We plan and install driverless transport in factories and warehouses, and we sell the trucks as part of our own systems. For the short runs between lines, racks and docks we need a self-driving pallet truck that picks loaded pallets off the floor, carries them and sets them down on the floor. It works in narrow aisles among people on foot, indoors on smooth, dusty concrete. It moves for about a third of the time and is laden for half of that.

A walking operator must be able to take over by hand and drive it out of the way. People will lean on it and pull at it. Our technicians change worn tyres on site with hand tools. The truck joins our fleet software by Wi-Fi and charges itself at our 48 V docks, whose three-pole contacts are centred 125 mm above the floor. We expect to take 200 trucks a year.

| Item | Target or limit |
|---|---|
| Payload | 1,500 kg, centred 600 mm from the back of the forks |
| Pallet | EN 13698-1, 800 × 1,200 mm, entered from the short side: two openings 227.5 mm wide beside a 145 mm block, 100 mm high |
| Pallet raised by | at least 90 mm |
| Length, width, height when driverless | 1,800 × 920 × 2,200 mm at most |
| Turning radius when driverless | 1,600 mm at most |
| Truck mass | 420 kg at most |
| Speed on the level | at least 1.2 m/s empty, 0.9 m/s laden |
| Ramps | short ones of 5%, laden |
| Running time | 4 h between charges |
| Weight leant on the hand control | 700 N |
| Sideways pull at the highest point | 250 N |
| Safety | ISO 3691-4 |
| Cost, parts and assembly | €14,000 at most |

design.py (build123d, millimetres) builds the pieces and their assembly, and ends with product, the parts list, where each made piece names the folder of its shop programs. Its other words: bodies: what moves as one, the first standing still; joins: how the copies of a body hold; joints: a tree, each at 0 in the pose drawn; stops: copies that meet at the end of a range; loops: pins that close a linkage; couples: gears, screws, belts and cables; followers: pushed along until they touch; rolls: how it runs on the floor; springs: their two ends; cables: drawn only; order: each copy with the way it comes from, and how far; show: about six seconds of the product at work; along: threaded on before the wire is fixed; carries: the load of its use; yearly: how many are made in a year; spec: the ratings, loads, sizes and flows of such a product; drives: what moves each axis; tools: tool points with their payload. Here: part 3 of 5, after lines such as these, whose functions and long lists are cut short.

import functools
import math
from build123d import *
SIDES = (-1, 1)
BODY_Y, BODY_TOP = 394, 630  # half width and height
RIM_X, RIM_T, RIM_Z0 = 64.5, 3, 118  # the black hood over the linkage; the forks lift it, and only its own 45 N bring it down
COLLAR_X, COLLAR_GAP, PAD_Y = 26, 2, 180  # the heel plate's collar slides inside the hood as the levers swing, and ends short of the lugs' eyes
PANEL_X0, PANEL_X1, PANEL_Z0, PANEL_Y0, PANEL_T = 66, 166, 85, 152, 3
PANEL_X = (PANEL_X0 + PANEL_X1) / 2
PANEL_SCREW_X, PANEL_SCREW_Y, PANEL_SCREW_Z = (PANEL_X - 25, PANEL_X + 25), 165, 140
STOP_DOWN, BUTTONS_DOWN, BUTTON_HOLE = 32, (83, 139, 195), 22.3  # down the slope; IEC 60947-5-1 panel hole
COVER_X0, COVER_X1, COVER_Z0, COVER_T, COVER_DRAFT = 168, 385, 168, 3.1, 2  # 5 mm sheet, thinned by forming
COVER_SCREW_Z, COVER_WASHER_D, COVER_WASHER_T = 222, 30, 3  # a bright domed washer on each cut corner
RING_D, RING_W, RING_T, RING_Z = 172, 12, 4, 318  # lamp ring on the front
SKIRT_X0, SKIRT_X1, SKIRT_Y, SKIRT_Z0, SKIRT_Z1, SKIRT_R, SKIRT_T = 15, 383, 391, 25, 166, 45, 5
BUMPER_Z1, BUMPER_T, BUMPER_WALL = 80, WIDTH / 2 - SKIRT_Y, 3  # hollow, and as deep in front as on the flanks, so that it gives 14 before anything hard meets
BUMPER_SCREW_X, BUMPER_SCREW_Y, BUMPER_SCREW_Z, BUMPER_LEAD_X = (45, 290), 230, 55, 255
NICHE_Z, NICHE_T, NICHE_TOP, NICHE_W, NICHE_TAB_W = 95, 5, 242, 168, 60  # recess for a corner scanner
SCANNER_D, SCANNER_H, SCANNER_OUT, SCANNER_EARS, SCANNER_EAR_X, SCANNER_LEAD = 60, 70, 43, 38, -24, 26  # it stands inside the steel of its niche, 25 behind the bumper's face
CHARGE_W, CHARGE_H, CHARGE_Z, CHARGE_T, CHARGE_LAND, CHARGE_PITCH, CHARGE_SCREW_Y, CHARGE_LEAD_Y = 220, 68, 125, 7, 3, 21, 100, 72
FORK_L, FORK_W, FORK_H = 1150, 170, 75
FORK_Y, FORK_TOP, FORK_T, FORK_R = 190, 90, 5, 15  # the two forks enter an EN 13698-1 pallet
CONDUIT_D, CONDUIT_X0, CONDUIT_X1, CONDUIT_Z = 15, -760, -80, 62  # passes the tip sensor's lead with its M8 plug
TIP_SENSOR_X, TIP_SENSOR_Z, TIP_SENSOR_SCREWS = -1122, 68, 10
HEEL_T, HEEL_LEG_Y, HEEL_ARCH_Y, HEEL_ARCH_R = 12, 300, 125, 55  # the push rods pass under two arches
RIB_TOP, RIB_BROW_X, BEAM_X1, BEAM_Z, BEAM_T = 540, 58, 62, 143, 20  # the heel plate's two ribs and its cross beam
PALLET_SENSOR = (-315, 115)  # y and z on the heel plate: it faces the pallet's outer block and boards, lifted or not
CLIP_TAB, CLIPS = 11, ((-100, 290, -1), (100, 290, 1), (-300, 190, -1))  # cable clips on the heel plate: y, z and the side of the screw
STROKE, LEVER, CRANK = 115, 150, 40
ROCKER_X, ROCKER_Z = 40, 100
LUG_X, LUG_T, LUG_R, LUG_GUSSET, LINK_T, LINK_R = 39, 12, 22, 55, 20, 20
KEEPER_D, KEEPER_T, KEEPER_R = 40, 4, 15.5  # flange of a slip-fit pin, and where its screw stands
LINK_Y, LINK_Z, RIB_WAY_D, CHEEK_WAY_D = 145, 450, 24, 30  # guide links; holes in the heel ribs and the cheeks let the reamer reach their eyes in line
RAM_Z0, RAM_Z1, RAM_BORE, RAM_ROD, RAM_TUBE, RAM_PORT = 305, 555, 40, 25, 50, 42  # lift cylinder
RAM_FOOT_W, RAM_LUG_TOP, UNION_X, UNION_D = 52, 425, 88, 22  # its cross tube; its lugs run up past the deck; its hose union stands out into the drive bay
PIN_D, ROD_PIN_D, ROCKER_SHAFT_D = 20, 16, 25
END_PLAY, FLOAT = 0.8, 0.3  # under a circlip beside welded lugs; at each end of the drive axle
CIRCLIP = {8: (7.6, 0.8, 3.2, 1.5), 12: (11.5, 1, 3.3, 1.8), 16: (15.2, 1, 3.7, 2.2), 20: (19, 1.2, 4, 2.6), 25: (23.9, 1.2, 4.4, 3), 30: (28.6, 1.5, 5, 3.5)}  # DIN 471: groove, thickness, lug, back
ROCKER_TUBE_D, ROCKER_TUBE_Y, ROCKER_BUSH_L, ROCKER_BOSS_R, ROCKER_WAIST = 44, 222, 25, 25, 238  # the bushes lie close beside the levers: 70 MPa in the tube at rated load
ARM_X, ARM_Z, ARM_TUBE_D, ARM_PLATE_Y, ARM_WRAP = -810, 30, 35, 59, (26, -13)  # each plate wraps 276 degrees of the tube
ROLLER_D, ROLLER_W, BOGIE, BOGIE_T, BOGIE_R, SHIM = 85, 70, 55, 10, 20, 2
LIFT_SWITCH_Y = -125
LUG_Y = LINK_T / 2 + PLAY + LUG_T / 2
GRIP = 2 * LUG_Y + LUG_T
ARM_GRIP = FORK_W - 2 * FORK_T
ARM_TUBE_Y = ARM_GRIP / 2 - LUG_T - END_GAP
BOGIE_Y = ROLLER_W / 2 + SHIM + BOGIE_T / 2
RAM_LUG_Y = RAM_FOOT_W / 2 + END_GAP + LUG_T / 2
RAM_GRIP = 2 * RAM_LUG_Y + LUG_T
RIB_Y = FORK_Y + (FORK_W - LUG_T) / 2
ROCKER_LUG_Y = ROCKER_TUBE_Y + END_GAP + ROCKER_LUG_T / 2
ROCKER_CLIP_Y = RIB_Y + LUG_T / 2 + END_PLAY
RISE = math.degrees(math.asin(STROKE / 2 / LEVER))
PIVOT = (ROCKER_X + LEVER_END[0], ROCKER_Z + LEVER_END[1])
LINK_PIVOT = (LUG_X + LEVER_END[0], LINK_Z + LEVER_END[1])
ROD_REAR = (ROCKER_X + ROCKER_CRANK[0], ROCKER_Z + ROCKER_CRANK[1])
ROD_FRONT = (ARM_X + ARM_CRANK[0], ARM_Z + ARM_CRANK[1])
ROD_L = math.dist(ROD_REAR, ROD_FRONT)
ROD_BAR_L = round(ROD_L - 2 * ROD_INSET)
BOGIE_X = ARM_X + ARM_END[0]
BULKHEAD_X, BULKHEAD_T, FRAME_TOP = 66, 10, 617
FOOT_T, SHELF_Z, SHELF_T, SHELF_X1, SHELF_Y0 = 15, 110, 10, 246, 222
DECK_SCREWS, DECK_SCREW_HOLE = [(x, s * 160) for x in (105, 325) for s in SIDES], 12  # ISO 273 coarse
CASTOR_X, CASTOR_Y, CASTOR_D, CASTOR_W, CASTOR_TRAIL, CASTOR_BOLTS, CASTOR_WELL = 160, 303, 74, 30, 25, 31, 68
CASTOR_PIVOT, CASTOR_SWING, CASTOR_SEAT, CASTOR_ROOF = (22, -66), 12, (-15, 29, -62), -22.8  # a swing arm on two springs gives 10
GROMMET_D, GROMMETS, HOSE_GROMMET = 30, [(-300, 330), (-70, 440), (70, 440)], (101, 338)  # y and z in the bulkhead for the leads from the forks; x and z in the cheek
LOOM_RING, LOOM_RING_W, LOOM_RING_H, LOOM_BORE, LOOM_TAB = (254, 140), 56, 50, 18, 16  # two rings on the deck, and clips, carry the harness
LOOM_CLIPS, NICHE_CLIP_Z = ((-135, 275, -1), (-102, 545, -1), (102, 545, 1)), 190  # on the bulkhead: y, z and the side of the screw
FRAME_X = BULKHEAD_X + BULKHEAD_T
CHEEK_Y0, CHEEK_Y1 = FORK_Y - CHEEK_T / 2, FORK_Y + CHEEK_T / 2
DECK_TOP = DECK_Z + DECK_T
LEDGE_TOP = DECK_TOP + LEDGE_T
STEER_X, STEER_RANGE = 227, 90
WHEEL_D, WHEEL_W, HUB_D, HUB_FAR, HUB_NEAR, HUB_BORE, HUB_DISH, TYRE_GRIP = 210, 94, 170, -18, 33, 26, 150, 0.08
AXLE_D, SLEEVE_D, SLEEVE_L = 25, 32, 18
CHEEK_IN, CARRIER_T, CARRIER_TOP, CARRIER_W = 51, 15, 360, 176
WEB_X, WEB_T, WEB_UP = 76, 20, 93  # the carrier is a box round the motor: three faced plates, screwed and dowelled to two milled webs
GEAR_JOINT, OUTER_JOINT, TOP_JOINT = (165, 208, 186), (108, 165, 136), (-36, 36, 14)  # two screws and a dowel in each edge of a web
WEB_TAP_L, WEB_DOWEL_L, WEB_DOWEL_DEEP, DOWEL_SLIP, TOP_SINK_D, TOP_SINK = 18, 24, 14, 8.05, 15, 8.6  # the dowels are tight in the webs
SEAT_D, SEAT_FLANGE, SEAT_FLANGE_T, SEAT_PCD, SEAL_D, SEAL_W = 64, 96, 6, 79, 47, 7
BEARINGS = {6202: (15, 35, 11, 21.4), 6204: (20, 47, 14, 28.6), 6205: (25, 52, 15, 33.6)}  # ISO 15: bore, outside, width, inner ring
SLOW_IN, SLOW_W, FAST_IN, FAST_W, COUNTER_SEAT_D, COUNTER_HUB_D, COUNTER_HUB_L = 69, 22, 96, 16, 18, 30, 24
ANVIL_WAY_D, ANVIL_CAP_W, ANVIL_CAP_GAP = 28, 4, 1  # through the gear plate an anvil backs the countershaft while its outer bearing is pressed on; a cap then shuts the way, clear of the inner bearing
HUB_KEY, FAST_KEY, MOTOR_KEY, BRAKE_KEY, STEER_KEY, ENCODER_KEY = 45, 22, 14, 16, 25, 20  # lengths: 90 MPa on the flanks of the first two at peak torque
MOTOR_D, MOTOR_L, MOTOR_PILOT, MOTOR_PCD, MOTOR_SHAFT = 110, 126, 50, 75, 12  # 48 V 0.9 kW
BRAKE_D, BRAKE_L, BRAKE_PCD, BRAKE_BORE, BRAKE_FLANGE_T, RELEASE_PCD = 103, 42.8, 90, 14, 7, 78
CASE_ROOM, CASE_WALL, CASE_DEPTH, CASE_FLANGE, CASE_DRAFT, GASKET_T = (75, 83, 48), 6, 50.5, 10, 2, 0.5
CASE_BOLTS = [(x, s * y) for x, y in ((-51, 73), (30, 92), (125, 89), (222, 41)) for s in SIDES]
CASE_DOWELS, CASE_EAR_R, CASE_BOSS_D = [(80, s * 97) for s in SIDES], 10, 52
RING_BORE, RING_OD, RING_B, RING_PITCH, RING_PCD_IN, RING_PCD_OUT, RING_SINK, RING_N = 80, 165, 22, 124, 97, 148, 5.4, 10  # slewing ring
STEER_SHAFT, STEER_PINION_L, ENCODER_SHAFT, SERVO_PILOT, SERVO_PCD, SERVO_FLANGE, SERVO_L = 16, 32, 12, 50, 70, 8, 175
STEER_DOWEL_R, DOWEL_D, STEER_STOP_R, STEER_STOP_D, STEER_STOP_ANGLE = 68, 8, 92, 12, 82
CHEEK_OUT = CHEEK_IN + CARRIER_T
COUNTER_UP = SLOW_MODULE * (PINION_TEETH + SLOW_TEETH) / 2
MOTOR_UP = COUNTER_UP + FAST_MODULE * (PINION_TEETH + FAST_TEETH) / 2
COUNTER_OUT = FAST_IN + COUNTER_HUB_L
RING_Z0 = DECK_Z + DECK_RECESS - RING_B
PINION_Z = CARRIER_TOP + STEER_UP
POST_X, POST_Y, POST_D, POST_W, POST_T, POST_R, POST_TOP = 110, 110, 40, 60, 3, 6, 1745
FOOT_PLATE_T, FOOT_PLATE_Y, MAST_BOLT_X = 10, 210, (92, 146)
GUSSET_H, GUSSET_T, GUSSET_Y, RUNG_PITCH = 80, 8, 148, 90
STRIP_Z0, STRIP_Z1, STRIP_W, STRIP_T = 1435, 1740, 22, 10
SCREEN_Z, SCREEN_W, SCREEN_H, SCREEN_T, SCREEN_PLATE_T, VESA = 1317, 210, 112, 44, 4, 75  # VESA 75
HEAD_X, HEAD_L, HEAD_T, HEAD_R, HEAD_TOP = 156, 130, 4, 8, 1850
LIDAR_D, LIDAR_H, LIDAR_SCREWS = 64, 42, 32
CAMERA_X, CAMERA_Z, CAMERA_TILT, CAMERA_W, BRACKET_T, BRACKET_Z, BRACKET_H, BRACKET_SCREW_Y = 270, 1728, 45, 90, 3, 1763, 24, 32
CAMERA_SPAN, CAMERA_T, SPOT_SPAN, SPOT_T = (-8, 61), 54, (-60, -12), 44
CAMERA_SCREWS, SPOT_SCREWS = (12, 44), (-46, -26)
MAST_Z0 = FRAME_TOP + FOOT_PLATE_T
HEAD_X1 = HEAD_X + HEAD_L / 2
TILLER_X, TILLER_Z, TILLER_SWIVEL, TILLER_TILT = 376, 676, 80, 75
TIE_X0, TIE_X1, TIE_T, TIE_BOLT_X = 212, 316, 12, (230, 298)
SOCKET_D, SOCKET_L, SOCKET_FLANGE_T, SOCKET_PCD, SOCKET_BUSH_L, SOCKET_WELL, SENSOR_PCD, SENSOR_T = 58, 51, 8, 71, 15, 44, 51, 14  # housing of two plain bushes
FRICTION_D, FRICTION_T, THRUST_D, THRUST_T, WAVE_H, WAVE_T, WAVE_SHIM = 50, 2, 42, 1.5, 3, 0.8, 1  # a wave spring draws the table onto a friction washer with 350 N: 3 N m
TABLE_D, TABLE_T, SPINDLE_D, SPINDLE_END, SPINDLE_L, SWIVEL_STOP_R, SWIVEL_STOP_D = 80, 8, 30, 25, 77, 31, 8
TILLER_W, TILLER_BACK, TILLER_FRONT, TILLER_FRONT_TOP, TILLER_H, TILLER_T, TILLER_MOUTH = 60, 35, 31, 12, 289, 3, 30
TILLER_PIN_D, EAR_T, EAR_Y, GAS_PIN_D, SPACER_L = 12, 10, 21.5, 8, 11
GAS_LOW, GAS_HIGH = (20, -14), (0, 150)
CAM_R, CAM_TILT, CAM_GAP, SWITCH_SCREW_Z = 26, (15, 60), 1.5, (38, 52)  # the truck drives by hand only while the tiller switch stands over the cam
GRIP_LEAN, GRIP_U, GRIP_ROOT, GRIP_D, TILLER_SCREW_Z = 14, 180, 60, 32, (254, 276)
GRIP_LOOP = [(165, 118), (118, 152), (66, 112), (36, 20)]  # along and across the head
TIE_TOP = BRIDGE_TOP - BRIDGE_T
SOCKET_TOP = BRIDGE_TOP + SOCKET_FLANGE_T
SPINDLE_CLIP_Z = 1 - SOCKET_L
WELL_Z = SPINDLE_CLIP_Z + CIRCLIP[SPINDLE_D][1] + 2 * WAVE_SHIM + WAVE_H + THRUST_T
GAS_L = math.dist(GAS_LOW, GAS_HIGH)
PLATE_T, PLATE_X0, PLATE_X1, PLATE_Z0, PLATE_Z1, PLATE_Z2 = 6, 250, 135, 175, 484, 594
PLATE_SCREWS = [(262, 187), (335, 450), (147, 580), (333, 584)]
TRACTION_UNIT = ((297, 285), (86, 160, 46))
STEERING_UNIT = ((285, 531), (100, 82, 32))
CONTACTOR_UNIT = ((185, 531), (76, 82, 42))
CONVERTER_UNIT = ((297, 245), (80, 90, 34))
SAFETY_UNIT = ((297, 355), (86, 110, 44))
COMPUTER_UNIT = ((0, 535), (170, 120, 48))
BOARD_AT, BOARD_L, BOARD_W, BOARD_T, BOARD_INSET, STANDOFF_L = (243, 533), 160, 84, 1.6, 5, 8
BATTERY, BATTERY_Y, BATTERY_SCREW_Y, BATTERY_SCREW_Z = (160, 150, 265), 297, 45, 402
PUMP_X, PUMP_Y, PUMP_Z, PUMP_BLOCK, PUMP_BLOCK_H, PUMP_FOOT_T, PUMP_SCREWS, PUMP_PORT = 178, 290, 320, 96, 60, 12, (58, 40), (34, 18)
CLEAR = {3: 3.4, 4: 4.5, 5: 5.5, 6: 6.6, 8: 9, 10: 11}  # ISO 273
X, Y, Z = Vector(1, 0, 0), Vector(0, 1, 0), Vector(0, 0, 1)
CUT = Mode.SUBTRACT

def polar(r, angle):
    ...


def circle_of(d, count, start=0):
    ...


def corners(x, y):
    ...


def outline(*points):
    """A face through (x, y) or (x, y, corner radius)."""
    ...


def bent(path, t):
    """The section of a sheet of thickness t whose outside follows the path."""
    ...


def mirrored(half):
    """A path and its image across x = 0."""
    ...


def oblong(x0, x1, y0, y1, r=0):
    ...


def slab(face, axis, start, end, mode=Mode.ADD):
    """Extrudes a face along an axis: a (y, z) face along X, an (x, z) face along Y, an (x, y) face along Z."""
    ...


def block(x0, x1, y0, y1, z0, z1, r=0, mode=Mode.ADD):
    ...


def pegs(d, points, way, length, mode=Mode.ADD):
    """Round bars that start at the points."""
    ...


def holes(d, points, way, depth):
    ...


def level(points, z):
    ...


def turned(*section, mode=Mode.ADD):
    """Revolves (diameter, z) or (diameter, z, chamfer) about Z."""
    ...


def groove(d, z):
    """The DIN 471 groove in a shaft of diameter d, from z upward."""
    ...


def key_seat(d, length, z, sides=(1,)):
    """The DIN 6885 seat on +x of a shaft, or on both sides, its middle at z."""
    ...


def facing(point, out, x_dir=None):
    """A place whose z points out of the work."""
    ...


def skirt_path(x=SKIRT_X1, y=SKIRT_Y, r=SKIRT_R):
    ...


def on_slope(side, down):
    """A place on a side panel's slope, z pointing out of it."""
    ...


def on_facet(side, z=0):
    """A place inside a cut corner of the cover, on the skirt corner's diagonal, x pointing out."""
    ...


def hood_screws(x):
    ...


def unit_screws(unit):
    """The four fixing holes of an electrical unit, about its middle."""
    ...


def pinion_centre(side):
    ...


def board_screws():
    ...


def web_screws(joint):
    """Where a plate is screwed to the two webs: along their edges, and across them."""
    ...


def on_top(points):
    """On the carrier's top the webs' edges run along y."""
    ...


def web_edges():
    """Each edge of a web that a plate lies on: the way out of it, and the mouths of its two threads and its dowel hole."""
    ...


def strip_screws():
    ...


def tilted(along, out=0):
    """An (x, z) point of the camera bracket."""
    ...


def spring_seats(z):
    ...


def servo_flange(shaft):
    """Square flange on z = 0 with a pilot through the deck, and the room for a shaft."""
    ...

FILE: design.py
def pinion_shaft(d, key_length):
    """The pinion sits on a key, between a shoulder and a circlip."""
    seat, end = PINION_Z + STEER_PINION_L - DECK_TOP, PINION_Z - DECK_TOP
    with BuildPart() as shaft:
        turned((0, end - 3), (d, end - 3, 0.5), (d, seat), (d + 4, seat), (d + 4, -5.9), (d + 11.8, -5.9), (d + 11.8, 1.9), (0, 1.9))
        groove(d, end - 1.2)
        key_seat(d, key_length, seat - STEER_PINION_L / 2)
    return shaft.part


def make_steering_shaft():
    return pinion_shaft(STEER_SHAFT, STEER_KEY)


def make_steering_encoder():
    with BuildPart() as encoder:
        turned((0, 4), (58, 4), (58, 58, 3), (0, 58))
        servo_flange(ENCODER_SHAFT + 4)
        pegs(14, [(-26, 0, z) for z in (24, 44)], -X, 14)  # one socket for the servo controller, one for the safety controller
    return encoder.part


def make_encoder_shaft():
    return pinion_shaft(ENCODER_SHAFT, ENCODER_KEY)


def cylinder_eye(z, way):
    slab(outline((-16, z + way * 24), (-18, z - way * 18, 17), (18, z - way * 18, 17), (16, z + way * 24)), Y, -LINK_T / 2, LINK_T / 2)
    holes(PIN_D + 0.1, [(0, -LINK_T / 2, z)], Y, LINK_T)


def make_cylinder_barrel():
    top, gland = RAM_Z1 - RAM_Z0 - 34, RAM_TUBE - 8
    with BuildPart() as barrel:
        turned((0, 10), (30, 10), (30, 24), (RAM_TUBE, 24, 2), (RAM_TUBE, top - 30, 2), (gland, top - 30), (gland, top, 2), (RAM_ROD + 0.1, top), (RAM_ROD + 0.1, 62.2 + STROKE), (RAM_BORE, 62.2 + STROKE), (RAM_BORE, 38), (0, 38))
        pegs(38, [(0, -RAM_FOOT_W / 2, 0)], Y, RAM_FOOT_W)
        holes(PIN_D + 0.1, [(0, -RAM_FOOT_W / 2, 0)], Y, RAM_FOOT_W)
        pegs(UNION_D, [(RAM_BORE / 2 + 1, 0, RAM_PORT)], X, UNION_X + 10 - LUG_X - RAM_BORE / 2 - 1)  # G1/4 port with hose-burst valve and banjo union
    return barrel.part


def make_cylinder_ram():
    top = RAM_Z1 - RAM_Z0
    with BuildPart() as ram:
        turned((0, 38.1), (RAM_BORE - 0.1, 38.1), (RAM_BORE - 0.1, 62), (RAM_ROD, 62), (RAM_ROD, top - 24), (0, top - 24))
        cylinder_eye(top, -1)
    return ram.part


def make_power_pack():
    """The valve block's middle is the origin; its foot bolts on at +y."""
    h, w, foot = PUMP_BLOCK_H / 2, PUMP_BLOCK / 2, PUMP_Y - CHEEK_Y1
    with BuildPart() as pack:
        block(-w, w, -w, w, -h, h, 4)
        block(-w + 10, w - 10, w, foot, -h + 8, h - 8)
        block(-PUMP_SCREWS[0] - 11, PUMP_SCREWS[0] + 11, foot - PUMP_FOOT_T, foot, -PUMP_SCREWS[1] - 11, PUMP_SCREWS[1] + 11)
        turned((0, -h - 150), (92, -h - 150, 10), (92, -h), (0, -h))  # tank
        turned((0, h), (78, h), (78, h + 118, 6), (0, h + 118))  # motor
        pegs(UNION_D, [(-w, *PUMP_PORT)], -X, 44)  # G1/4 outlet with banjo union
        pegs(34, [(w, -24, 0)], X, 36)  # lowering valve
        pegs(16, [(0, -w, 0)], -Y, 14)  # relief valve
        block(-18, 18, 36, 62, h + 50, h + 100, 4)  # motor relay
        holes(CLEAR[8], [(x, foot, z) for x, z in corners(*PUMP_SCREWS)], -Y, PUMP_FOOT_T)
    return pack.part


def gas_spring_eye(way):
    slab(outline((-6.4, way * 20), (-8, way * -8, 7.5), (8, way * -8, 7.5), (6.4, way * 20)), Y, -5, 5)
    holes(GAS_PIN_D + 0.1, [(0, -5, 0)], Y, 10)


def make_gas_tube():
    with BuildPart() as tube:
        turned((0, -20), (18, -20, 2), (18, -108, 1), (8.2, -108), (8.2, -26), (0, -26))
        gas_spring_eye(-1)
    return tube.part


def make_gas_rod():
    with BuildPart() as rod:
        pegs(8, [(0, 0, 20)], Z, 82)
        gas_spring_eye(1)
    return rod.part


# ---------------------------------------------------------------- electrics, as sold

UNIT_SOCKETS = {
    "Traction controller": [(x, y, d) for y in (48, 16, -16, -48) for x, d in ((16, 18), (-18, 12))],
    "Steering controller": [(-30, -14, 14), (-2, -14, 14), (26, -14, 12), (-2, 12, 12)],
    "Main contactor": [(-22, -14, 14), (0, -14, 12), (22, -14, 14), (0, 10, 12), (-22, 10, 12)],
    "Converter": [(-16, 16, 12), (14, 16, 12), (-16, -16, 12), (14, -16, 12)],
    "Safety controller": [(x, y, 11) for y in (32, 16, 0, -16, -32) for x in (-32, -16, 0, 16, 32)][:22],
    "Computer": [(y, -28, 14) for y in (-60, -30, 0, 30, 60)],
}
SOCKET_H = 8


def make_unit(name, unit, fins=0):
    """A cased unit on its foot, with keyed sockets on its face."""
    length, width, high = unit[1]
    with BuildPart() as case:
        block(-length / 2, length / 2, -width / 2, width / 2, 0, 3, 3)
        block(-length / 2, length / 2, 12 - width / 2, width / 2 - 12, 3, high, 4)
        for k in range(fins):
            block(-length / 2, length / 2, width / 2 - 20 - k * 8, width / 2 - 16 - k * 8, high - 10, high, mode=CUT)
        for x, y, d in UNIT_SOCKETS[name]:
            pegs(d, [(x, y, high)], Z, SOCKET_H)
            block(x - 1, x + 1, y, y + d / 2 + 1, high, high + SOCKET_H)
        holes(CLEAR[4], level(unit_screws(unit), 0), Z, 3)
    return case.part

BATTERY_SOCKETS = [(130, -45), (130, -15), (100, -45), (100, 20), (30, -12)]


def make_battery():
    length, width, high = BATTERY
    top = BATTERY_SCREW_Z - SHELF_Z - SHELF_T
    with BuildPart() as pack:
        block(0, length, -width / 2, width / 2, 0, high, 8)
        slab(oblong(-60, 60, high - 5, top + 12, 5), X, 0, 4)  # hanger
        slab(bent(mirrored([(32, high), (32, high + 30, 14)]), 8), X, 52, 68)  # handle
        pegs(18, level(BATTERY_SOCKETS, high), Z, SOCKET_H)
        pegs(15, [(100, -15, high)], Z, 14)  # holder of the 10 A fuse ahead of the converter's socket
        holes(CLEAR[8], [(0, s * BATTERY_SCREW_Y, top) for s in SIDES], X, 4)
    return pack.part


def make_scanner():
    with BuildPart() as scanner:
        block(-SCANNER_D / 2, SCANNER_D / 2 - 2, -SCANNER_D / 2 + 4, SCANNER_D / 2 - 4, 0, 38, 20)
        block(SCANNER_EAR_X - 6, SCANNER_EAR_X + 10, -SCANNER_EARS - 6, SCANNER_EARS + 6, 0, 4, 5)
        turned((0, 38), (SCANNER_D - 14, 38), (SCANNER_D - 6, SCANNER_H - 6), (SCANNER_D - 4, SCANNER_H - 6), (SCANNER_D - 4, SCANNER_H, 2), (0, SCANNER_H))
        pegs(12, [(2 - SCANNER_D / 2, 0, SCANNER_LEAD)], -X, 12)  # M12 socket
        holes(CLEAR[4], [(SCANNER_EAR_X, s * SCANNER_EARS, 0) for s in SIDES], Z, 4)
    return scanner.part


def make_bumper():
    """A hollow switching edge, screwed on through its back wall."""
    around = lambda out: skirt_path(SKIRT_X1 + out, SKIRT_Y + out, SKIRT_R + out)
    with BuildPart() as edge:
        slab(outline(*around(BUMPER_T)), Z, SKIRT_Z0, BUMPER_Z1)
        fillet(edge.faces().filter_by(Axis.Z).edges().filter_by(lambda e: e.center().X > SKIRT_X0 + 1), 6)
        slab(outline(*skirt_path()), Z, SKIRT_Z0, BUMPER_Z1, CUT)
        slab(bent(around(BUMPER_T - BUMPER_WALL), BUMPER_T - 2 * BUMPER_WALL), Z, SKIRT_Z0 + 6, BUMPER_Z1 - 6, CUT)
        for spot in bumper_screws():
            holes(CLEAR[5], [spot.position], -spot.z_axis.direction, BUMPER_WALL)
            holes(11, [spot.position], spot.z_axis.direction, BUMPER_T)
    return edge.part


def bumper_screws():
    flanks = [facing((x, s * (SKIRT_Y + BUMPER_WALL), BUMPER_SCREW_Z), Y * s) for s in SIDES for x in BUMPER_SCREW_X]
    return flanks + [facing((SKIRT_X1 + BUMPER_WALL, s * BUMPER_SCREW_Y, BUMPER_SCREW_Z), X) for s in SIDES]


def make_charge_holder():
    with BuildPart() as holder:
        slab(oblong(-CHARGE_W / 2, CHARGE_W / 2, -CHARGE_H / 2, CHARGE_H / 2, 6), X, 0, CHARGE_T)
        pegs(20, [(0, CHARGE_LEAD_Y, 0)], -X, 18)
        for k in (-1, 0, 1):
            slab(oblong(-85, 85, CHARGE_PITCH * k - 7, CHARGE_PITCH * k + 7, 3), X, CHARGE_T - 3, CHARGE_T, CUT)
        holes(CLEAR[5], [(0, s * CHARGE_SCREW_Y, 0) for s in SIDES], X, CHARGE_T)
        holes(11, [(CHARGE_LAND, s * CHARGE_SCREW_Y, 0) for s in SIDES], X, CHARGE_T)
    return holder.part


def make_charge_strip():
    with BuildPart() as strip:
        slab(oblong(-85, 85, -7, 7, 3), X, CHARGE_T - 3, CHARGE_T + 1)
    return strip.part


def make_lamp_ring():
    with BuildPart() as ring:
        revolve(Plane.XZ * outline((RING_D / 2 - RING_W, 0), (RING_D / 2, 0), (RING_D / 2, RING_T, 3), (RING_D / 2 - RING_W, RING_T, 3)), Axis.Z)
    return ring.part


def make_stop_body():
    with BuildPart() as body:
        turned((0, -13), (22, -13), (22, 0), (29.5, 0), (29.5, 11, 1), (18.3, 11), (18.3, 5), (0, 5))
    return body.part


def make_stop_head():
    with BuildPart() as head:
        revolve(Plane.XZ * outline((0, 5), (9, 5), (9, 20), (20, 20, 1.5), (20, 39, 9.5), (0, 39)), Axis.Z)
    return head.part


def make_contact_block():
    with BuildPart() as contacts:
        block(-14.7, 14.7, -14.7, 14.7, -19, -13, 2)
        block(-19, 19, -10, 10, -47, -19, 1)
    return contacts.part


def make_key_lock():
    with BuildPart() as lock:
        turned((0, 5), (18, 5), (18, 13, 1), (0, 13))
        slab(outline((-4, 13), (4, 13), (11, 24, 4), (11, 42, 8), (-11, 42, 8), (-11, 24, 4)), X, -1.2, 1.2)
    return lock.part


def make_push_button():
    with BuildPart() as button:
        turned((0, -34), (20, -34), (20, -16), (22, -16), (22, 0), (25, 0), (25, 2.2, 0.8), (17.6, 2.2), (17.6, 1.2), (17, 1.2), (17, 2.5, 0.25), (0, 2.5))
    return button.part


def make_sounder():
    with BuildPart() as sounder:
        turned((0, -34), (20, -34), (20, -16), (22, -16), (22, 0), (29, 0), (29, 9, 1.5), (0, 9))
        holes(3, level([(0, 0), *circle_of(14, 6)], 9), -Z, 3)
    return sounder.part


def make_charge_socket():
    """For a portable charger, when the battery is too flat to reach its dock."""
    with BuildPart() as socket:
        turned((0, -24), (20, -24), (20, -16), (22, -16), (22, 0), (28, 0), (28, 3), (24, 3), (24, 12, 1.5), (0, 12))  # with its cap on
    return socket.part


def make_tiller_switch():
    """Lies on the arm's far wall and looks down at the cam."""
    wall, face = TILLER_W / 2 - TILLER_T, CAM_R + CAM_GAP
    with BuildPart() as switch:
        block(-6, 6, wall - 10, wall, face, face + 32, 1)
        holes(3, [(0, wall, z) for z in SWITCH_SCREW_Z], -Y, 8)
    return switch.part


@functools.cache
def make_barrel_sensor(d, length):
    """A threaded sensor whose face is on z = 0."""
    with BuildPart() as sensor:
        turned((0, 0), (d, 0, 0.6), (d, -length), (d - 3, -length), (d - 3, -length - 8), (0, -length - 8))
    return sensor.part


def make_tip_sensor():
    with BuildPart() as sensor:
        block(-20, 20, -16, 16, -24, 0, 3)
        pegs(12, [(-20, 0, TIP_SENSOR_Z - FORK_TOP + FORK_T)], -X, 2)
        pegs(8, [(20, 0, -12)], X, 8)  # M8 socket
        holes(CLEAR[4], [(0, s * TIP_SENSOR_SCREWS, 0) for s in SIDES], -Z, 24)
        holes(8, [(0, s * TIP_SENSOR_SCREWS, -24) for s in SIDES], Z, 8.5)
    return sensor.part


def make_light_strip():
    with BuildPart() as strip:
        slab(outline(*mirrored([(STRIP_W / 2, 0), (STRIP_W / 2, STRIP_T, 7)])), Z, STRIP_Z0, STRIP_Z1)
        holes(CLEAR[3], [(0, 0, z) for z in strip_screws()], Y, STRIP_T)
        holes(6.5, [(0, STRIP_T / 2, z) for z in strip_screws()], Y, STRIP_T)
    return strip.part


def screen_face(mode):
    slab(oblong(12 - SCREEN_W / 2, SCREEN_W / 2 - 12, 10 - SCREEN_H / 2, SCREEN_H / 2 - 10, 2), X, SCREEN_T - 2, SCREEN_T, mode)


def make_screen_case():
    with BuildPart() as case:
        slab(oblong(-SCREEN_W / 2, SCREEN_W / 2, -SCREEN_H / 2, SCREEN_H / 2, 8), X, 0, SCREEN_T)
        chamfer(case.edges().group_by(Axis.X)[-1], 2.5)
        screen_face(CUT)
        holes(4, [(0, y, z) for y, z in corners(VESA / 2, VESA / 2)], X, 9)
    return case.part


def make_screen_glass():
    with BuildPart() as glass:
        screen_face(Mode.ADD)
    return glass.part


def make_lidar():
    with BuildPart() as lidar:
        block(-40, 40, -40, 40, 0, 4, 8)
        revolve(Plane.XZ * outline((0, -36), (LIDAR_D / 2, -36, 3), (LIDAR_D / 2, 12), (LIDAR_D / 2 - 3, 12), (LIDAR_D / 2 - 1, LIDAR_H - 5), (LIDAR_D / 2, LIDAR_H - 5), (LIDAR_D / 2, LIDAR_H, 3), (0, LIDAR_H)), Axis.Z)
        holes(CLEAR[4], level(corners(LIDAR_SCREWS, LIDAR_SCREWS), 0), Z, 4)
    return lidar.part


def tilted_case(span, thickness, screws):
    """x runs up the camera bracket, z is the way it looks."""
    w = CAMERA_W / 2
    slab(oblong(*span, -thickness / 2, thickness / 2, 6), Y, -w, w)
    for s in SIDES:
        holes(4, [(x, s * w, 0) for x in screws], Y * -s, 8)


def make_depth_camera():
    with BuildPart() as camera:
        tilted_case(CAMERA_SPAN, CAMERA_T, CAMERA_SCREWS)
        holes(18, [(sum(CAMERA_SPAN) / 2, y, CAMERA_T / 2) for y in (-28, 0, 28)], -Z, 2)
    return camera.part


def make_spot_lamp():
    with BuildPart() as lamp:
        tilted_case(SPOT_SPAN, SPOT_T, SPOT_SCREWS)
    return lamp.part


def make_spot_lens():
    with BuildPart() as lens:
        slab(outline((SPOT_SPAN[0] + 7, SPOT_T / 2), (SPOT_SPAN[1] - 7, SPOT_T / 2), (SPOT_SPAN[1] - 7, SPOT_T / 2 + 11, 10), (SPOT_SPAN[0] + 7, SPOT_T / 2 + 11, 10)), Y, 6 - CAMERA_W / 2, CAMERA_W / 2 - 6)
    return lens.part


def make_swivel_sensor():
    with BuildPart() as sensor:
        turned((38, 0), (SOCKET_D, 0), (SOCKET_D, -SENSOR_T, 1), (34.2, -SENSOR_T), (34.2, -10), (40.2, -10), (40.2, -5), (34.2, -5), (34.2, -3), (38, -3))
        holes(CLEAR[3], level(circle_of(SENSOR_PCD, 2, 90), 0), -Z, SENSOR_T)
    return sensor.part


def make_swivel_rotor():
    with BuildPart() as rotor:
        turned((SPINDLE_END, -3), (34, -3), (34, -5.1), (40, -5.1), (40, -9.9), (34, -9.9), (34, -SENSOR_T - 1), (37, -SENSOR_T - 1), (37, -SENSOR_T - 10, 0.5), (SPINDLE_END, -SENSOR_T - 10))
        holes(4, [(0, 0, -SENSOR_T - 5.5)], -X, 20)
    return rotor.part


def head_point(along, y=0, out=0):
    """A point of the tiller head, which leans forward from the top of the arm."""
    (uz, ux), (nz, nx) = polar(along, GRIP_LEAN), polar(out, GRIP_LEAN + 90)
    return Vector((TILLER_FRONT_TOP + TILLER_T - TILLER_BACK) / 2 + ux + nx, y, TILLER_H + uz + nz)


HEAD_SECTIONS = [(0, 50, 60, 0), (25, 52, 64, 0), (60, 60, 80, 1), (110, 72, 84, 3), (150, 80, 58, 3), (182, 82, 54, 3), (204, 72, 52, 2)]  # along, thick, wide, forward


def make_tiller_head():
    lean, inner = head_point(1) - head_point(0), TILLER_W / 2 - TILLER_T - 0.3
    with BuildPart() as head:
        loft([Plane(head_point(u, 0, out), x_dir=Y, z_dir=lean if u else Z) * oblong(-w / 2, w / 2, -t / 2, t / 2, 0.3 * min(t, w) if u else 6) for u, t, w, out in HEAD_SECTIONS])
        block(TILLER_T - TILLER_BACK, TILLER_FRONT_TOP - 0.5, -inner, inner, TILLER_H - 48, TILLER_H, 4)  # spigot
        pegs(GRIP_D, [head_point(GRIP_U, -GRIP_ROOT)], Y, 2 * GRIP_ROOT)
        for s in SIDES:  # each grip droops into a loop guard
            path = Edge.make_spline([head_point(u, s * y) for u, y in ((GRIP_U, GRIP_ROOT - 1), *GRIP_LOOP)], [Y * s, Y * -s - lean * 0.12])
            sweep(Plane(path @ 0, x_dir=lean, z_dir=path % 0) * oblong(-13, 13, -19, 19, 12), path)
            pegs(20, [head_point(u, s * 20, -out) for u, out in ((92, 20), (122, 23))], head_point(0, 0, -1) - head_point(0), 14)  # lift, lower and horn buttons
        holes(6, [(TILLER_T - TILLER_BACK, 0, z) for z in TILLER_SCREW_Z], X, 16)
    return head.part


def make_belly_button():
    lean, (start, _, _, out) = head_point(1) - head_point(0), HEAD_SECTIONS[-1]
    with BuildPart() as button:
        extrude(Plane(head_point(start, 0, out + 5), x_dir=Y, z_dir=lean) * oblong(-30, 30, -30, 30, 22), 42)
        fillet(button.faces().sort_by(Axis((0, 0, 0), lean))[-1].edges(), 20)
    return button.part


def make_thumbwheel():
    with BuildPart() as wheel:
        slab(outline(*[(*polar(r, a), c) for a, r, c in ((0, 40, 6), (50, 24, 12), (130, 24, 12), (180, 40, 6), (230, 26, 14), (310, 26, 14))]), Z, 0, 26)
        Hole(GRIP_D / 2)
    return wheel.part


# ---------------------------------------------------------------- where the copies lie; the near side comes first

def across(x, y, z, side=1):
    return facing((x, y, z), Y * side, X)


def pin_head(x, y, z, side, grip=GRIP):
    return across(x, y + side * grip / 2, z, side)


def kept_pin(x, y, z, side, angle, grip=GRIP):
    """A flanged pin whose screw stands at this angle."""
    u, v = polar(1, angle)
    return facing((x, y + side * grip / 2, z), Y * side, (u, 0, v))


def circlips(pins, d, grip):
    return [pin * Pos(0, 0, -grip - END_PLAY - CIRCLIP[d][1] - 0.05) for pin in pins]


def shims(pins):
    """One inside each cheek of a pin's fork, picked at assembly to take up what the welding leaves."""
    return [pin * Pos(0, 0, -z) for pin in pins for z in (LUG_T + SHIM, GRIP - LUG_T)]


def spread(place, points, z=0):
    return [place * Pos(x, y, z) for x, y in points]


def lean(start, end, y=0):
    """A place at (x, z) whose z points to another."""
    return facing((start[0], y, start[1]), (end[0] - start[0], 0, end[1] - start[1]), Y) * Rot(0, 0, -90)


HERE, OVER, ABOUT = Location(), Rot(180, 0, 0), Rot(0, 0, 180)
FORKS = [s * FORK_Y for s in SIDES]
ROLLERS = [(BOGIE_X + s * BOGIE, y, ROLLER_D / 2) for y in FORKS for s in SIDES]
GEARBOX = facing((STEER_X, 0, WHEEL_D / 2), -Y, Z)
SEATS = [GEARBOX * Pos(0, 0, CHEEK_OUT), GEARBOX * OVER * Pos(0, 0, CHEEK_OUT)]
COUNTER, MOTOR, CASE = GEARBOX * Pos(COUNTER_UP, 0, 0), GEARBOX * Pos(MOTOR_UP, 0, CHEEK_IN), GEARBOX * Pos(0, 0, CHEEK_OUT + GASKET_T)
BRAKE = MOTOR * Pos(0, 0, -MOTOR_L - BRAKE_FLANGE_T) * OVER
STEERING, SERVO, ENCODER = Pos(STEER_X, 0, 0), Pos(*pinion_centre(1), DECK_TOP), Pos(*pinion_centre(-1), DECK_TOP)
CARRIER, WEBS = STEERING * Pos(0, 0, CARRIER_TOP), [STEERING * Pos(s * WEB_X, 0, WHEEL_D / 2) for s in SIDES]
SERVO_SHAFT, ENCODER_SPINDLE = SERVO * Rot(0, 0, 225), ENCODER * Rot(0, 0, 135)
CASTORS = [Pos(CASTOR_X, s * CASTOR_Y, SHELF_Z) for s in SIDES]
POSTS = [Pos(POST_X, -POST_Y, 0) * ABOUT, Pos(POST_X, POST_Y, 0)]
SCREEN = Pos(POST_X + POST_D / 2, 0, SCREEN_Z)
LOOKING = facing((CAMERA_X, 0, CAMERA_Z), Rot(0, CAMERA_TILT, 0).x_axis.direction, Rot(0, -CAMERA_TILT, 0).x_axis.direction)
SOCKET, TILLER = Pos(TILLER_X, 0, SOCKET_TOP), Pos(TILLER_X, 0, TILLER_Z)
SWIVEL = SOCKET * Pos(0, 0, -SOCKET_L)
PUMP, PACK, CHARGER = Pos(PUMP_X, -PUMP_Y, PUMP_Z), Pos(FRAME_X, BATTERY_Y, SHELF_Z + SHELF_T), Pos(SKIRT_X1, 0, CHARGE_Z)
SCANNERS = [on_facet(s, NICHE_Z) * Pos(SCANNER_OUT, 0, 0) for s in SIDES]
STOPS = [on_slope(s, STOP_DOWN) for s in SIDES]
SOUNDER, KEY_SWITCH, CHARGE_SOCKET = [on_slope(1, down) for down in BUTTONS_DOWN]
BUTTONS = [on_slope(-1, down) for down in BUTTONS_DOWN]
LIFT_SWITCHES = [facing((BULKHEAD_X - 1.5, LIFT_SWITCH_Y, ROCKER_Z + z), -X, Y) for z in (0, STROKE)]
COVER_FIXINGS = [on_facet(s, COVER_SCREW_Z) * facing((COVER_T, 0, 0), X, Y) for s in SIDES]
PALLET_EYE = facing((0, *PALLET_SENSOR), -X, Y)
CABLE_CLIPS = [facing((HEEL_T, y, z), X, Y * s) for y, z, s in CLIPS]
HARNESS_CLIPS = [*[facing((FRAME_X, y, z), X, Y * s) for y, z, s in LOOM_CLIPS], *[on_facet(s, NICHE_CLIP_Z) * facing((-NICHE_T, 0, 0), -X, Y) for s in SIDES]]
HARNESS_RINGS = [Pos(LOOM_RING[0], -LOOM_RING[1], DECK_TOP), Pos(*LOOM_RING, DECK_TOP) * ABOUT]


def on_plate(side, spot):
    return facing((spot[0], side * (CHEEK_Y1 + PLATE_T), spot[1]), Y * side, X * -side)


UNITS = {
    "Traction controller": (on_plate(1, TRACTION_UNIT[0]), TRACTION_UNIT), "Steering controller": (on_plate(1, STEERING_UNIT[0]), STEERING_UNIT),
    "Main contactor": (on_plate(1, CONTACTOR_UNIT[0]), CONTACTOR_UNIT), "Converter": (on_plate(-1, CONVERTER_UNIT[0]), CONVERTER_UNIT),
    "Safety controller": (on_plate(-1, SAFETY_UNIT[0]), SAFETY_UNIT), "Computer": (facing((FRAME_X, *COMPUTER_UNIT[0]), X, Y), COMPUTER_UNIT),
}
BOARD = on_plate(-1, BOARD_AT) * Pos(0, 0, STANDOFF_L)
LINK_PINS = [*[kept_pin(LUG_X, s * LINK_Y, LINK_Z, -s, 180) for s in SIDES], kept_pin(LUG_X, 0, RAM_Z1, 1, 180), *[kept_pin(LINK_PIVOT[0], s * LINK_Y, LINK_PIVOT[1], -s, 270) for s in SIDES],
             *[kept_pin(PIVOT[0], s * FORK_Y, PIVOT[1], -s, 180 + RISE) for s in SIDES]]
CYLINDER_PIN = kept_pin(LUG_X, 0, RAM_Z0, 1, 0, RAM_GRIP)
ROD_PINS = [pin_head(x, s * FORK_Y, z, -s) for x, z in (ROD_FRONT, ROD_REAR) for s in SIDES]
ARM_PINS = [pin_head(ARM_X, s * FORK_Y, ARM_Z, s, ARM_GRIP) for s in SIDES]
BOGIE_PINS = [pin_head(BOGIE_X, s * FORK_Y, ROLLER_D / 2, s, 2 * ARM_PLATE_Y + LUG_T) for s in SIDES]
ROLLER_AXLES = [pin_head(x, y, z, math.copysign(1, y), 2 * BOGIE_Y + BOGIE_T) for x, y, z in ROLLERS]
ROLLER_BEARINGS = [across(x, y + s * ROLLER_W / 2, z, -s) for x, y, z in ROLLERS for s in SIDES]
ROD_EYES = [lean(a, b, y) for y in FORKS for a, b in ((ROD_FRONT, ROD_REAR), (ROD_REAR, ROD_FRONT))]
AXLE_BEARINGS = [seat * Pos(0, 0, -CARRIER_T) * OVER for seat in SEATS]
COUNTER_BEARINGS = [COUNTER * Pos(0, 0, z) for z in (CHEEK_OUT - BEARINGS[6202][2], COUNTER_OUT + 1)]
WELL = SOCKET * Pos(0, 0, WELL_Z) * OVER
TILLER_PIN, SPRING_PIN = [TILLER * pin_head(x, 0, z, 1, TILLER_W) for x, z in ((0, 0), GAS_HIGH)]
GAS_LINE = TILLER * lean(GAS_LOW, GAS_HIGH)

AT = {
    "Fork channel": [Pos(0, y, 0) for y in FORKS], "Tip plate": [Pos(0, y, 0) for y in FORKS], "Tip band": [Pos(0, y, 0) for y in FORKS],
    "Conduit": [facing((CONDUIT_X0, s * (FORK_Y - FORK_W / 2 + FORK_T + CONDUIT_D / 2), CONDUIT_Z), X, Y) for s in SIDES],
    "Pin block": [Pos(ARM_X, y + s * (ARM_GRIP - LUG_T) / 2, ARM_Z) for y in FORKS for s in SIDES],
    "Heel plate": [HERE], "Heel collar": [HERE], "Heel rib": [Pos(0, s * RIB_Y, 0) for s in SIDES], "Heel beam": [Pos(0, 0, BEAM_Z)], "Rocker lug": [Pos(0, s * ROCKER_LUG_Y, 0) for s in SIDES],
    "Heel rim": [HERE], "Hood back": [HERE], "Slide pad": [Pos(0, s * PAD_Y, BODY_TOP - RIM_T) for s in SIDES],
    "Hood screw": [facing(spot, -X, Y) for spot in hood_screws(BULKHEAD_X)], "Hole plug": [facing(spot, -X, Y) for spot in hood_screws(0)],
    "Lug": [Pos(LUG_X, y + s * LUG_Y, z) for y, z in ((-LINK_Y, LINK_Z), (LINK_Y, LINK_Z), (0, RAM_Z1)) for s in SIDES],
    "Cylinder lug": [Pos(LUG_X, s * RAM_LUG_Y, RAM_Z0) for s in SIDES],
    "Cable clip": CABLE_CLIPS, "Clip screw": [clip * Pos(CLIP_TAB, 0, 2) for clip in CABLE_CLIPS],
    "Grommet": [*[facing((BULKHEAD_X, y, z), -X, Y) for y, z in GROMMETS], across(HOSE_GROMMET[0], -CHEEK_Y0, HOSE_GROMMET[1])],
    "Window edging": [Pos(0, y, 0) for y in FORKS], "Loom ring": HARNESS_RINGS, "Loom clip": HARNESS_CLIPS,
    "Loom screw": [*[ring * Pos(0, LOOM_TAB, 2) for ring in HARNESS_RINGS], *[clip * Pos(LOOM_TAB, 0, 2) for clip in HARNESS_CLIPS]],
    "Rocker tube": [across(ROCKER_X, 0, ROCKER_Z)], "Rocker shaft": [across(ROCKER_X, 0, ROCKER_Z)],
    "Rocker plate": [Pos(ROCKER_X, s * (FORK_Y + k * LUG_Y), ROCKER_Z) for s in SIDES for k in SIDES],
    "Rocker bush": [across(ROCKER_X, s * (ROCKER_TUBE_Y - ROCKER_BUSH_L / 2), ROCKER_Z) for s in SIDES],
    "Rocker circlip": [across(ROCKER_X, s * (ROCKER_CLIP_Y + 0.05), ROCKER_Z, s) for s in SIDES],
    "Guide link": [Pos(LUG_X, s * LINK_Y, LINK_Z) for s in SIDES],
    "Link bush": [across(x, s * LINK_Y, z) for s in SIDES for x, z in ((LUG_X, LINK_Z), LINK_PIVOT)],
    "Link pin": LINK_PINS, "Cylinder pin": [CYLINDER_PIN], "Keeper screw": [pin * Pos(KEEPER_R, 0, KEEPER_T) for pin in (*LINK_PINS, CYLINDER_PIN)],
    "Link shim": shims(LINK_PINS[:2] + LINK_PINS[3:]), "Rod shim": shims(ROD_PINS),
    "Push rod": [lean(ROD_FRONT, ROD_REAR, y) * Pos(0, 0, ROD_L / 2) for y in FORKS], "Rod eye": ROD_EYES,
    "Rod nut": [eye * Pos(0, 0, (ROD_L - ROD_BAR_L) / 2 - 8) for eye in ROD_EYES], "Rod bush": [eye * Rot(90, 0, 0) for eye in ROD_EYES],
    "Rod pin": ROD_PINS, "Rod circlip": circlips(ROD_PINS, ROD_PIN_D, GRIP),
    "Arm tube": [across(ARM_X, y, ARM_Z) for y in FORKS],
    "Arm plate": [Pos(ARM_X, y + s * ARM_PLATE_Y, ARM_Z) for y in FORKS for s in SIDES],
    "Arm crank": [Pos(ARM_X, y + s * LUG_Y, ARM_Z) for y in FORKS for s in SIDES],
    "Arm bush": [across(ARM_X, y + s * (ARM_TUBE_Y - LINK_T / 2), ARM_Z) for y in FORKS for s in SIDES],
    "Arm pin": ARM_PINS, "Arm circlip": circlips(ARM_PINS, PIN_D, ARM_GRIP),
    "Bogie plate": [Pos(BOGIE_X, y + s * BOGIE_Y, ROLLER_D / 2) for y in FORKS for s in SIDES],
    "Bogie bush": [across(BOGIE_X, y + s * (BOGIE_Y + BOGIE_T / 2), ROLLER_D / 2, s) for y in FORKS for s in SIDES],
    "Bogie shim": [across(BOGIE_X, y + s * (ARM_PLATE_Y - LUG_T / 2 - k * SHIM), ROLLER_D / 2, -s) for y in FORKS for k in range(2) for s in SIDES],
    "Bogie pin": BOGIE_PINS, "Bogie circlip": circlips(BOGIE_PINS, PIN_D, 2 * ARM_PLATE_Y + LUG_T),
    "Load roller": [across(*roller) for roller in ROLLERS], "Roller bearing inner": ROLLER_BEARINGS, "Roller bearing outer": ROLLER_BEARINGS,
    "Roller shim": [bearing * Pos(0, 0, -SHIM) for bearing in ROLLER_BEARINGS],
    "Roller axle": ROLLER_AXLES, "Roller circlip": circlips(ROLLER_AXLES, PIN_D, 2 * BOGIE_Y + BOGIE_T),
    "Tip sensor": [Pos(TIP_SENSOR_X, y, FORK_TOP - FORK_T) for y in FORKS],
    "Tip sensor screw": [facing((TIP_SENSOR_X, y + s * TIP_SENSOR_SCREWS, FORK_TOP - FORK_T - 15.5), -Z) for y in FORKS for s in SIDES],
    "Pallet sensor": [PALLET_EYE], "Pallet sensor nut": [PALLET_EYE * Pos(0, 0, -HEEL_T) * OVER],
    "Cylinder barrel": [Pos(LUG_X, 0, RAM_Z0)], "Cylinder ram": [Pos(LUG_X, 0, RAM_Z0)],

    "Bulkhead": [HERE], "Deck frame": [HERE], "Deck": [HERE], "Skirt": [HERE], "Cheek": [Pos(0, y, 0) for y in FORKS],
    "Deck washer": spread(HERE, DECK_SCREWS, LEDGE_TOP), "Deck screw": spread(HERE, DECK_SCREWS, LEDGE_TOP + 2),
    "Cheek bush": [across(PIVOT[0], y, PIVOT[1]) for y in FORKS],
    "Link post": [Pos(LINK_PIVOT[0], s * LINK_Y + k * LUG_Y, LINK_PIVOT[1]) for s in SIDES for k in SIDES],
    "Foot plate": [Pos(0, 0, SKIRT_Z0 + FOOT_T / 2) * turn for turn in (OVER, HERE)], "Shelf": [Pos(0, 0, SHELF_Z + SHELF_T / 2) * turn for turn in (OVER, HERE)],
    "Scanner niche": [on_facet(s) for s in SIDES],
    "Castor plate": CASTORS, "Castor fork": CASTORS, "Castor arm": CASTORS, "Castor spring": [castor * Pos(*seat) for castor in CASTORS for seat in spring_seats(CASTOR_SEAT[2])],
    "Castor wheel": [across(CASTOR_X - CASTOR_TRAIL, s * CASTOR_Y, CASTOR_D / 2) for s in SIDES],
    "Castor screw": [spot for castor in CASTORS for spot in spread(castor * OVER, corners(CASTOR_BOLTS, CASTOR_BOLTS), 4)],
    "Lift switch": LIFT_SWITCHES, "Lift switch nut": [switch * Pos(0, 0, -BULKHEAD_T - 1.5) * OVER for switch in LIFT_SWITCHES],

    "Gear plate": SEATS[:1], "Outer plate": SEATS[1:], "Carrier top": [CARRIER], "Carrier web": WEBS,
    "Web screw": spread(SEATS[0], web_screws(GEAR_JOINT)) + spread(SEATS[1], web_screws(OUTER_JOINT)), "Top screw": spread(CARRIER, on_top(web_screws(TOP_JOINT)), -TOP_SINK),
    "Web dowel": [web * facing(Vector(mouths[2]) - out * WEB_DOWEL_L / 2, out, X) for web in WEBS for out, mouths in web_edges()],
    "Bearing seat": SEATS, "Seat screw": [spot for seat in SEATS for spot in spread(seat, circle_of(SEAT_PCD, 4, 45))],
    "Axle bearing inner": AXLE_BEARINGS, "Axle bearing outer": AXLE_BEARINGS,
    "Shaft seal": [SEATS[0] * Pos(0, 0, -SEAL_W)], "End cap": [SEATS[1] * Pos(0, 0, -SEAL_W)],
    "Wheel hub": [GEARBOX], "Drive tyre": [GEARBOX], "Drive axle": [GEARBOX], "Hub key": [GEARBOX * Pos(0, 0, (HUB_FAR + HUB_NEAR) / 2) * turn for turn in (HERE, ABOUT)],
    "Spacer sleeve": [GEARBOX * Pos(0, 0, z) for z in (HUB_FAR - SLEEVE_L, CHEEK_IN)],
    "Axle circlip": [GEARBOX * Pos(0, 0, z) for z in (SLOW_IN + SLOW_W + FLOAT + 0.05, -CHEEK_IN - 1.35)],
    "Output gear": [GEARBOX * Pos(0, 0, SLOW_IN)], "Output key": [GEARBOX * Pos(0, 0, SLOW_IN + SLOW_W / 2) * turn for turn in (HERE, ABOUT)],
    "Countershaft": [COUNTER], "Counter gear": [COUNTER * Pos(0, 0, FAST_IN)], "Counter key": [COUNTER * Pos(0, 0, FAST_IN + COUNTER_HUB_L / 2) * turn for turn in (HERE, ABOUT)],
    "Counter shim": [COUNTER * Pos(0, 0, COUNTER_OUT)],  # picked at assembly to leave 0.1 to 0.2 of end float
    "Counter bearing inner": COUNTER_BEARINGS, "Counter bearing outer": COUNTER_BEARINGS, "Counter cap": [COUNTER_BEARINGS[0] * Pos(0, 0, -ANVIL_CAP_GAP) * OVER],
    "Traction stator": [MOTOR], "Traction rotor": [MOTOR], "Motor screw": spread(MOTOR, circle_of(MOTOR_PCD, 4, 45), CARRIER_T),
    "Motor pinion": [MOTOR * Pos(0, 0, FAST_IN - CHEEK_IN)], "Motor key": [MOTOR * Pos(0, 0, FAST_IN - CHEEK_IN + FAST_W / 2)],
    "Motor circlip": [MOTOR * Pos(0, 0, FAST_IN - CHEEK_IN + FAST_W + 0.15)],
    "Brake flange": [BRAKE], "Brake coil": [BRAKE], "Brake disc": [BRAKE], "Brake key": [BRAKE * Pos(0, 0, 10)], "Brake screw": spread(BRAKE, circle_of(BRAKE_PCD, 3, 60), BRAKE_L),

    "Case gasket": SEATS[:1], "Gear case": [CASE], "Case screw": spread(CASE, CASE_BOLTS, CASE_FLANGE), "Case dowel": spread(SEATS[0], CASE_DOWELS, -11),
    "Steering gear": [CARRIER], "Steering dowel": [STEERING * Pos(STEER_DOWEL_R, 0, CARRIER_TOP - CARRIER_T)],
    "Steering stop": [STEERING * Pos(-STEER_STOP_R, 0, PINION_Z), *spread(STEERING, [polar(STEER_STOP_R, s * STEER_STOP_ANGLE) for s in SIDES], DECK_TOP - 30)],
    "Slewing outer": [STEERING * Pos(0, 0, RING_Z0)], "Slewing inner": [STEERING * Pos(0, 0, RING_Z0)],
    "Ring screw": spread(STEERING * OVER, circle_of(RING_PCD_OUT, RING_N), -RING_Z0 - RING_SINK),
    "Carrier screw": spread(STEERING, circle_of(RING_PCD_IN, RING_N), RING_Z0 + RING_B - RING_SINK),
    "Steering servo": [SERVO], "Steering shaft": [SERVO_SHAFT], "Steering pinion": [SERVO_SHAFT * Pos(0, 0, PINION_Z - DECK_TOP)],
    "Steering key": [SERVO_SHAFT * Pos(0, 0, PINION_Z - DECK_TOP + STEER_PINION_L / 2)], "Steering circlip": [SERVO_SHAFT * Pos(0, 0, PINION_Z - DECK_TOP - 1.15)],
    "Steering encoder": [ENCODER], "Encoder shaft": [ENCODER_SPINDLE], "Encoder pinion": [ENCODER_SPINDLE * Pos(0, 0, PINION_Z - DECK_TOP)],
    "Encoder key": [ENCODER_SPINDLE * Pos(0, 0, PINION_Z - DECK_TOP + STEER_PINION_L / 2)], "Encoder circlip": [ENCODER_SPINDLE * Pos(0, 0, PINION_Z - DECK_TOP - 1.15)],
    "Servo screw": [spot for unit in (SERVO, ENCODER) for spot in spread(unit, circle_of(SERVO_PCD, 4, 45), SERVO_FLANGE)],

    "Mast foot": [Pos(0, 0, MAST_Z0)], "Mast screw": [Pos(x, y, MAST_Z0) for y in FORKS for x in MAST_BOLT_X], "Mast post": POSTS,
    "Mast rung": [across(POST_X, 0, SCREEN_Z - k * RUNG_PITCH) for k in range(2)],
    "Mast gusset": [Pos(POST_X + s * (POST_D + GUSSET_T) / 2, 0, MAST_Z0) for s in SIDES],
    "Screen plate": [SCREEN], "Screen case": [SCREEN * Pos(SCREEN_PLATE_T, 0, 0)], "Screen glass": [SCREEN * Pos(SCREEN_PLATE_T, 0, 0)],
    "Screen screw": spread(SCREEN * facing((0, 0, 0), -X, Y), corners(VESA / 2, VESA / 2)),
    "Light strip": [post * Pos(0, POST_W / 2, 0) for post in POSTS], "Strip screw": [post * across(0, (POST_W + STRIP_T) / 2, z) for post in POSTS for z in strip_screws()],
    "Crown plate": [Pos(0, 0, POST_TOP)], "Head box": [Pos(HEAD_X, 0, 0)], "Head lid": [Pos(HEAD_X, 0, HEAD_TOP)], "Lidar guard": [Pos(HEAD_X, 0, HEAD_TOP)],
    "Lidar": [Pos(HEAD_X, 0, HEAD_TOP)], "Lidar screw": spread(Pos(HEAD_X, 0, HEAD_TOP), corners(LIDAR_SCREWS, LIDAR_SCREWS), 4),
    "Camera bracket": [HERE], "Bracket screw": [facing((HEAD_X1 + BRACKET_T, s * BRACKET_SCREW_Y, BRACKET_Z), X, Y) for s in SIDES],
    "Depth camera": [LOOKING], "Spot lamp": [LOOKING], "Spot lens": [LOOKING],
    "Camera screw": [across(x, s * (CAMERA_W / 2 + BRACKET_T), z, s) for s in SIDES for x, z in map(tilted, CAMERA_SCREWS + SPOT_SCREWS)],

    "Tie bar": [Pos(0, 0, TIE_TOP)], "Tie screw": [Pos(x, y, TIE_TOP) for y in FORKS for x in TIE_BOLT_X], "Tiller bridge": [Pos(TILLER_X, 0, TIE_TOP)],
    "Tiller socket": [SOCKET], "Socket screw": spread(SOCKET, circle_of(SOCKET_PCD, 4, 45)), "Swivel stop": [SOCKET * Pos(-SWIVEL_STOP_R, 0, -SOCKET_FLANGE_T)],
    "Swivel bush": [SOCKET * Pos(0, 0, z) for z in (1 - FRICTION_T - SOCKET_BUSH_L / 2, WELL_Z + SOCKET_BUSH_L / 2)], "Friction washer": [SOCKET * Pos(0, 0, 1 - FRICTION_T)],
    "Thrust washer": [WELL], "Swivel shim": [WELL * Pos(0, 0, THRUST_T + k * (WAVE_SHIM + WAVE_H)) for k in range(2)], "Wave spring": [WELL * Pos(0, 0, THRUST_T + WAVE_SHIM)],
    "Tiller spindle": [SOCKET], "Spindle circlip": [SOCKET * Pos(0, 0, SPINDLE_CLIP_Z)],
    "Swivel sensor": [SWIVEL], "Swivel rotor": [SWIVEL], "Swivel screw": spread(SWIVEL * OVER, circle_of(SENSOR_PCD, 2, 90), SENSOR_T),
    "Swivel set screw": [SWIVEL * facing((-SPINDLE_END / 2 - 6, 0, -SENSOR_T - 5.5), -X, Z)],
    "Tiller ear": [TILLER * Pos(0, s * EAR_Y, 0) for s in SIDES], "Ear bush": [TILLER * across(0, s * EAR_Y, 0) for s in SIDES],
    "Tiller arm": [TILLER], "Tiller front": [TILLER * lean((TILLER_FRONT, TILLER_MOUTH), (TILLER_FRONT_TOP, TILLER_H)) * facing((0, 0, 0), X, Z)],
    "Tiller pin": [TILLER_PIN], "Tiller circlip": circlips([TILLER_PIN], TILLER_PIN_D, TILLER_W),
    "Spring pin": [SPRING_PIN], "Spring circlip": circlips([SPRING_PIN], GAS_PIN_D, TILLER_W), "Spring dowel": [TILLER * across(GAS_LOW[0], -25, GAS_LOW[1])],
    "Spring spacer": [TILLER * across(x, s * (5.1 + k * SPACER_L), z, s) for (x, z), count in ((GAS_LOW, 1), (GAS_HIGH, 2)) for s in SIDES for k in range(count)],
    "Gas tube": [GAS_LINE * Pos(0, 0, GAS_L)], "Gas rod": [GAS_LINE],
    "Tiller head": [TILLER], "Belly button": [TILLER], "Thumbwheel": [TILLER * facing(head_point(GRIP_U, s * 30), Y * s, head_point(0, 0, 1) - head_point(0)) for s in SIDES],
    "Head screw": [TILLER * facing((-TILLER_BACK, 0, z), -X, Y) for z in TILLER_SCREW_Z],
    "Tiller switch": [TILLER], "Switch screw": [TILLER * across(0, TILLER_W / 2, z) for z in SWITCH_SCREW_Z],

    "Power pack": [PUMP], "Pump screw": spread(across(PUMP_X, -CHEEK_Y1 - PUMP_FOOT_T, PUMP_Z, -1), corners(*PUMP_SCREWS)),
    "Battery": [PACK], "Battery screw": [facing((FRAME_X + 4, BATTERY_Y + s * BATTERY_SCREW_Y, BATTERY_SCREW_Z), X, Y) for s in SIDES],
    "Logic plate": [Pos(0, -CHEEK_Y1 - PLATE_T / 2, 0)], "Power plate": [Pos(0, CHEEK_Y1 + PLATE_T / 2, 0)],
    "Plate screw": [on_plate(s, spot) for s in SIDES for spot in PLATE_SCREWS],
    **{name: [place] for name, (place, _) in UNITS.items()},
    "Unit screw": [spot for place, unit in UNITS.values() for spot in spread(place, unit_screws(unit), 3)],
    "Interface board": [BOARD], "Standoff": spread(BOARD, board_screws(), -STANDOFF_L), "Board screw": spread(BOARD, board_screws(), BOARD_T),
    "Scanner": SCANNERS, "Scanner screw": [scanner * Pos(SCANNER_EAR_X, s * SCANNER_EARS, 4) for scanner in SCANNERS for s in SIDES],
    "Bumper": [HERE], "Bumper screw": bumper_screws(),
    "Charge holder": [CHARGER], "Charge strip": [CHARGER * Pos(0, 0, k * CHARGE_PITCH) for k in (-1, 0, 1)],
    "Charge screw": [CHARGER * facing((CHARGE_LAND, s * CHARGE_SCREW_Y, 0), X, Y) for s in SIDES],
    "Button panel": [Pos(2 * PANEL_X, 0, 0) * ABOUT], "Key panel": [HERE],
    "Panel screw": [spot for s in SIDES for x in PANEL_SCREW_X for spot in (across(x, s * BODY_Y, PANEL_SCREW_Z, s), Pos(x, s * PANEL_SCREW_Y, BODY_TOP))],
    "Stop body": STOPS, "Stop head": STOPS, "Stop contacts": STOPS, "Stop nut": [stop * Pos(0, 0, -PANEL_T) * OVER for stop in STOPS],
    "Key switch body": [KEY_SWITCH], "Key switch lock": [KEY_SWITCH], "Key switch contacts": [KEY_SWITCH], "Key switch nut": [KEY_SWITCH * Pos(0, 0, -PANEL_T) * OVER],
    "Push button": BUTTONS, "Button nut": [button * Pos(0, 0, -PANEL_T) * OVER for button in BUTTONS],
    "Sounder": [SOUNDER], "Sounder nut": [SOUNDER * Pos(0, 0, -PANEL_T) * OVER], "Charge socket": [CHARGE_SOCKET], "Charge socket nut": [CHARGE_SOCKET * Pos(0, 0, -PANEL_T) * OVER],
    "Front cover": [HERE], "Lamp ring": [facing((COVER_X1, 0, RING_Z), X, Y)],
    "Cover washer": COVER_FIXINGS, "Cover screw": [spot * Pos(0, 0, COVER_WASHER_T) for spot in COVER_FIXINGS],
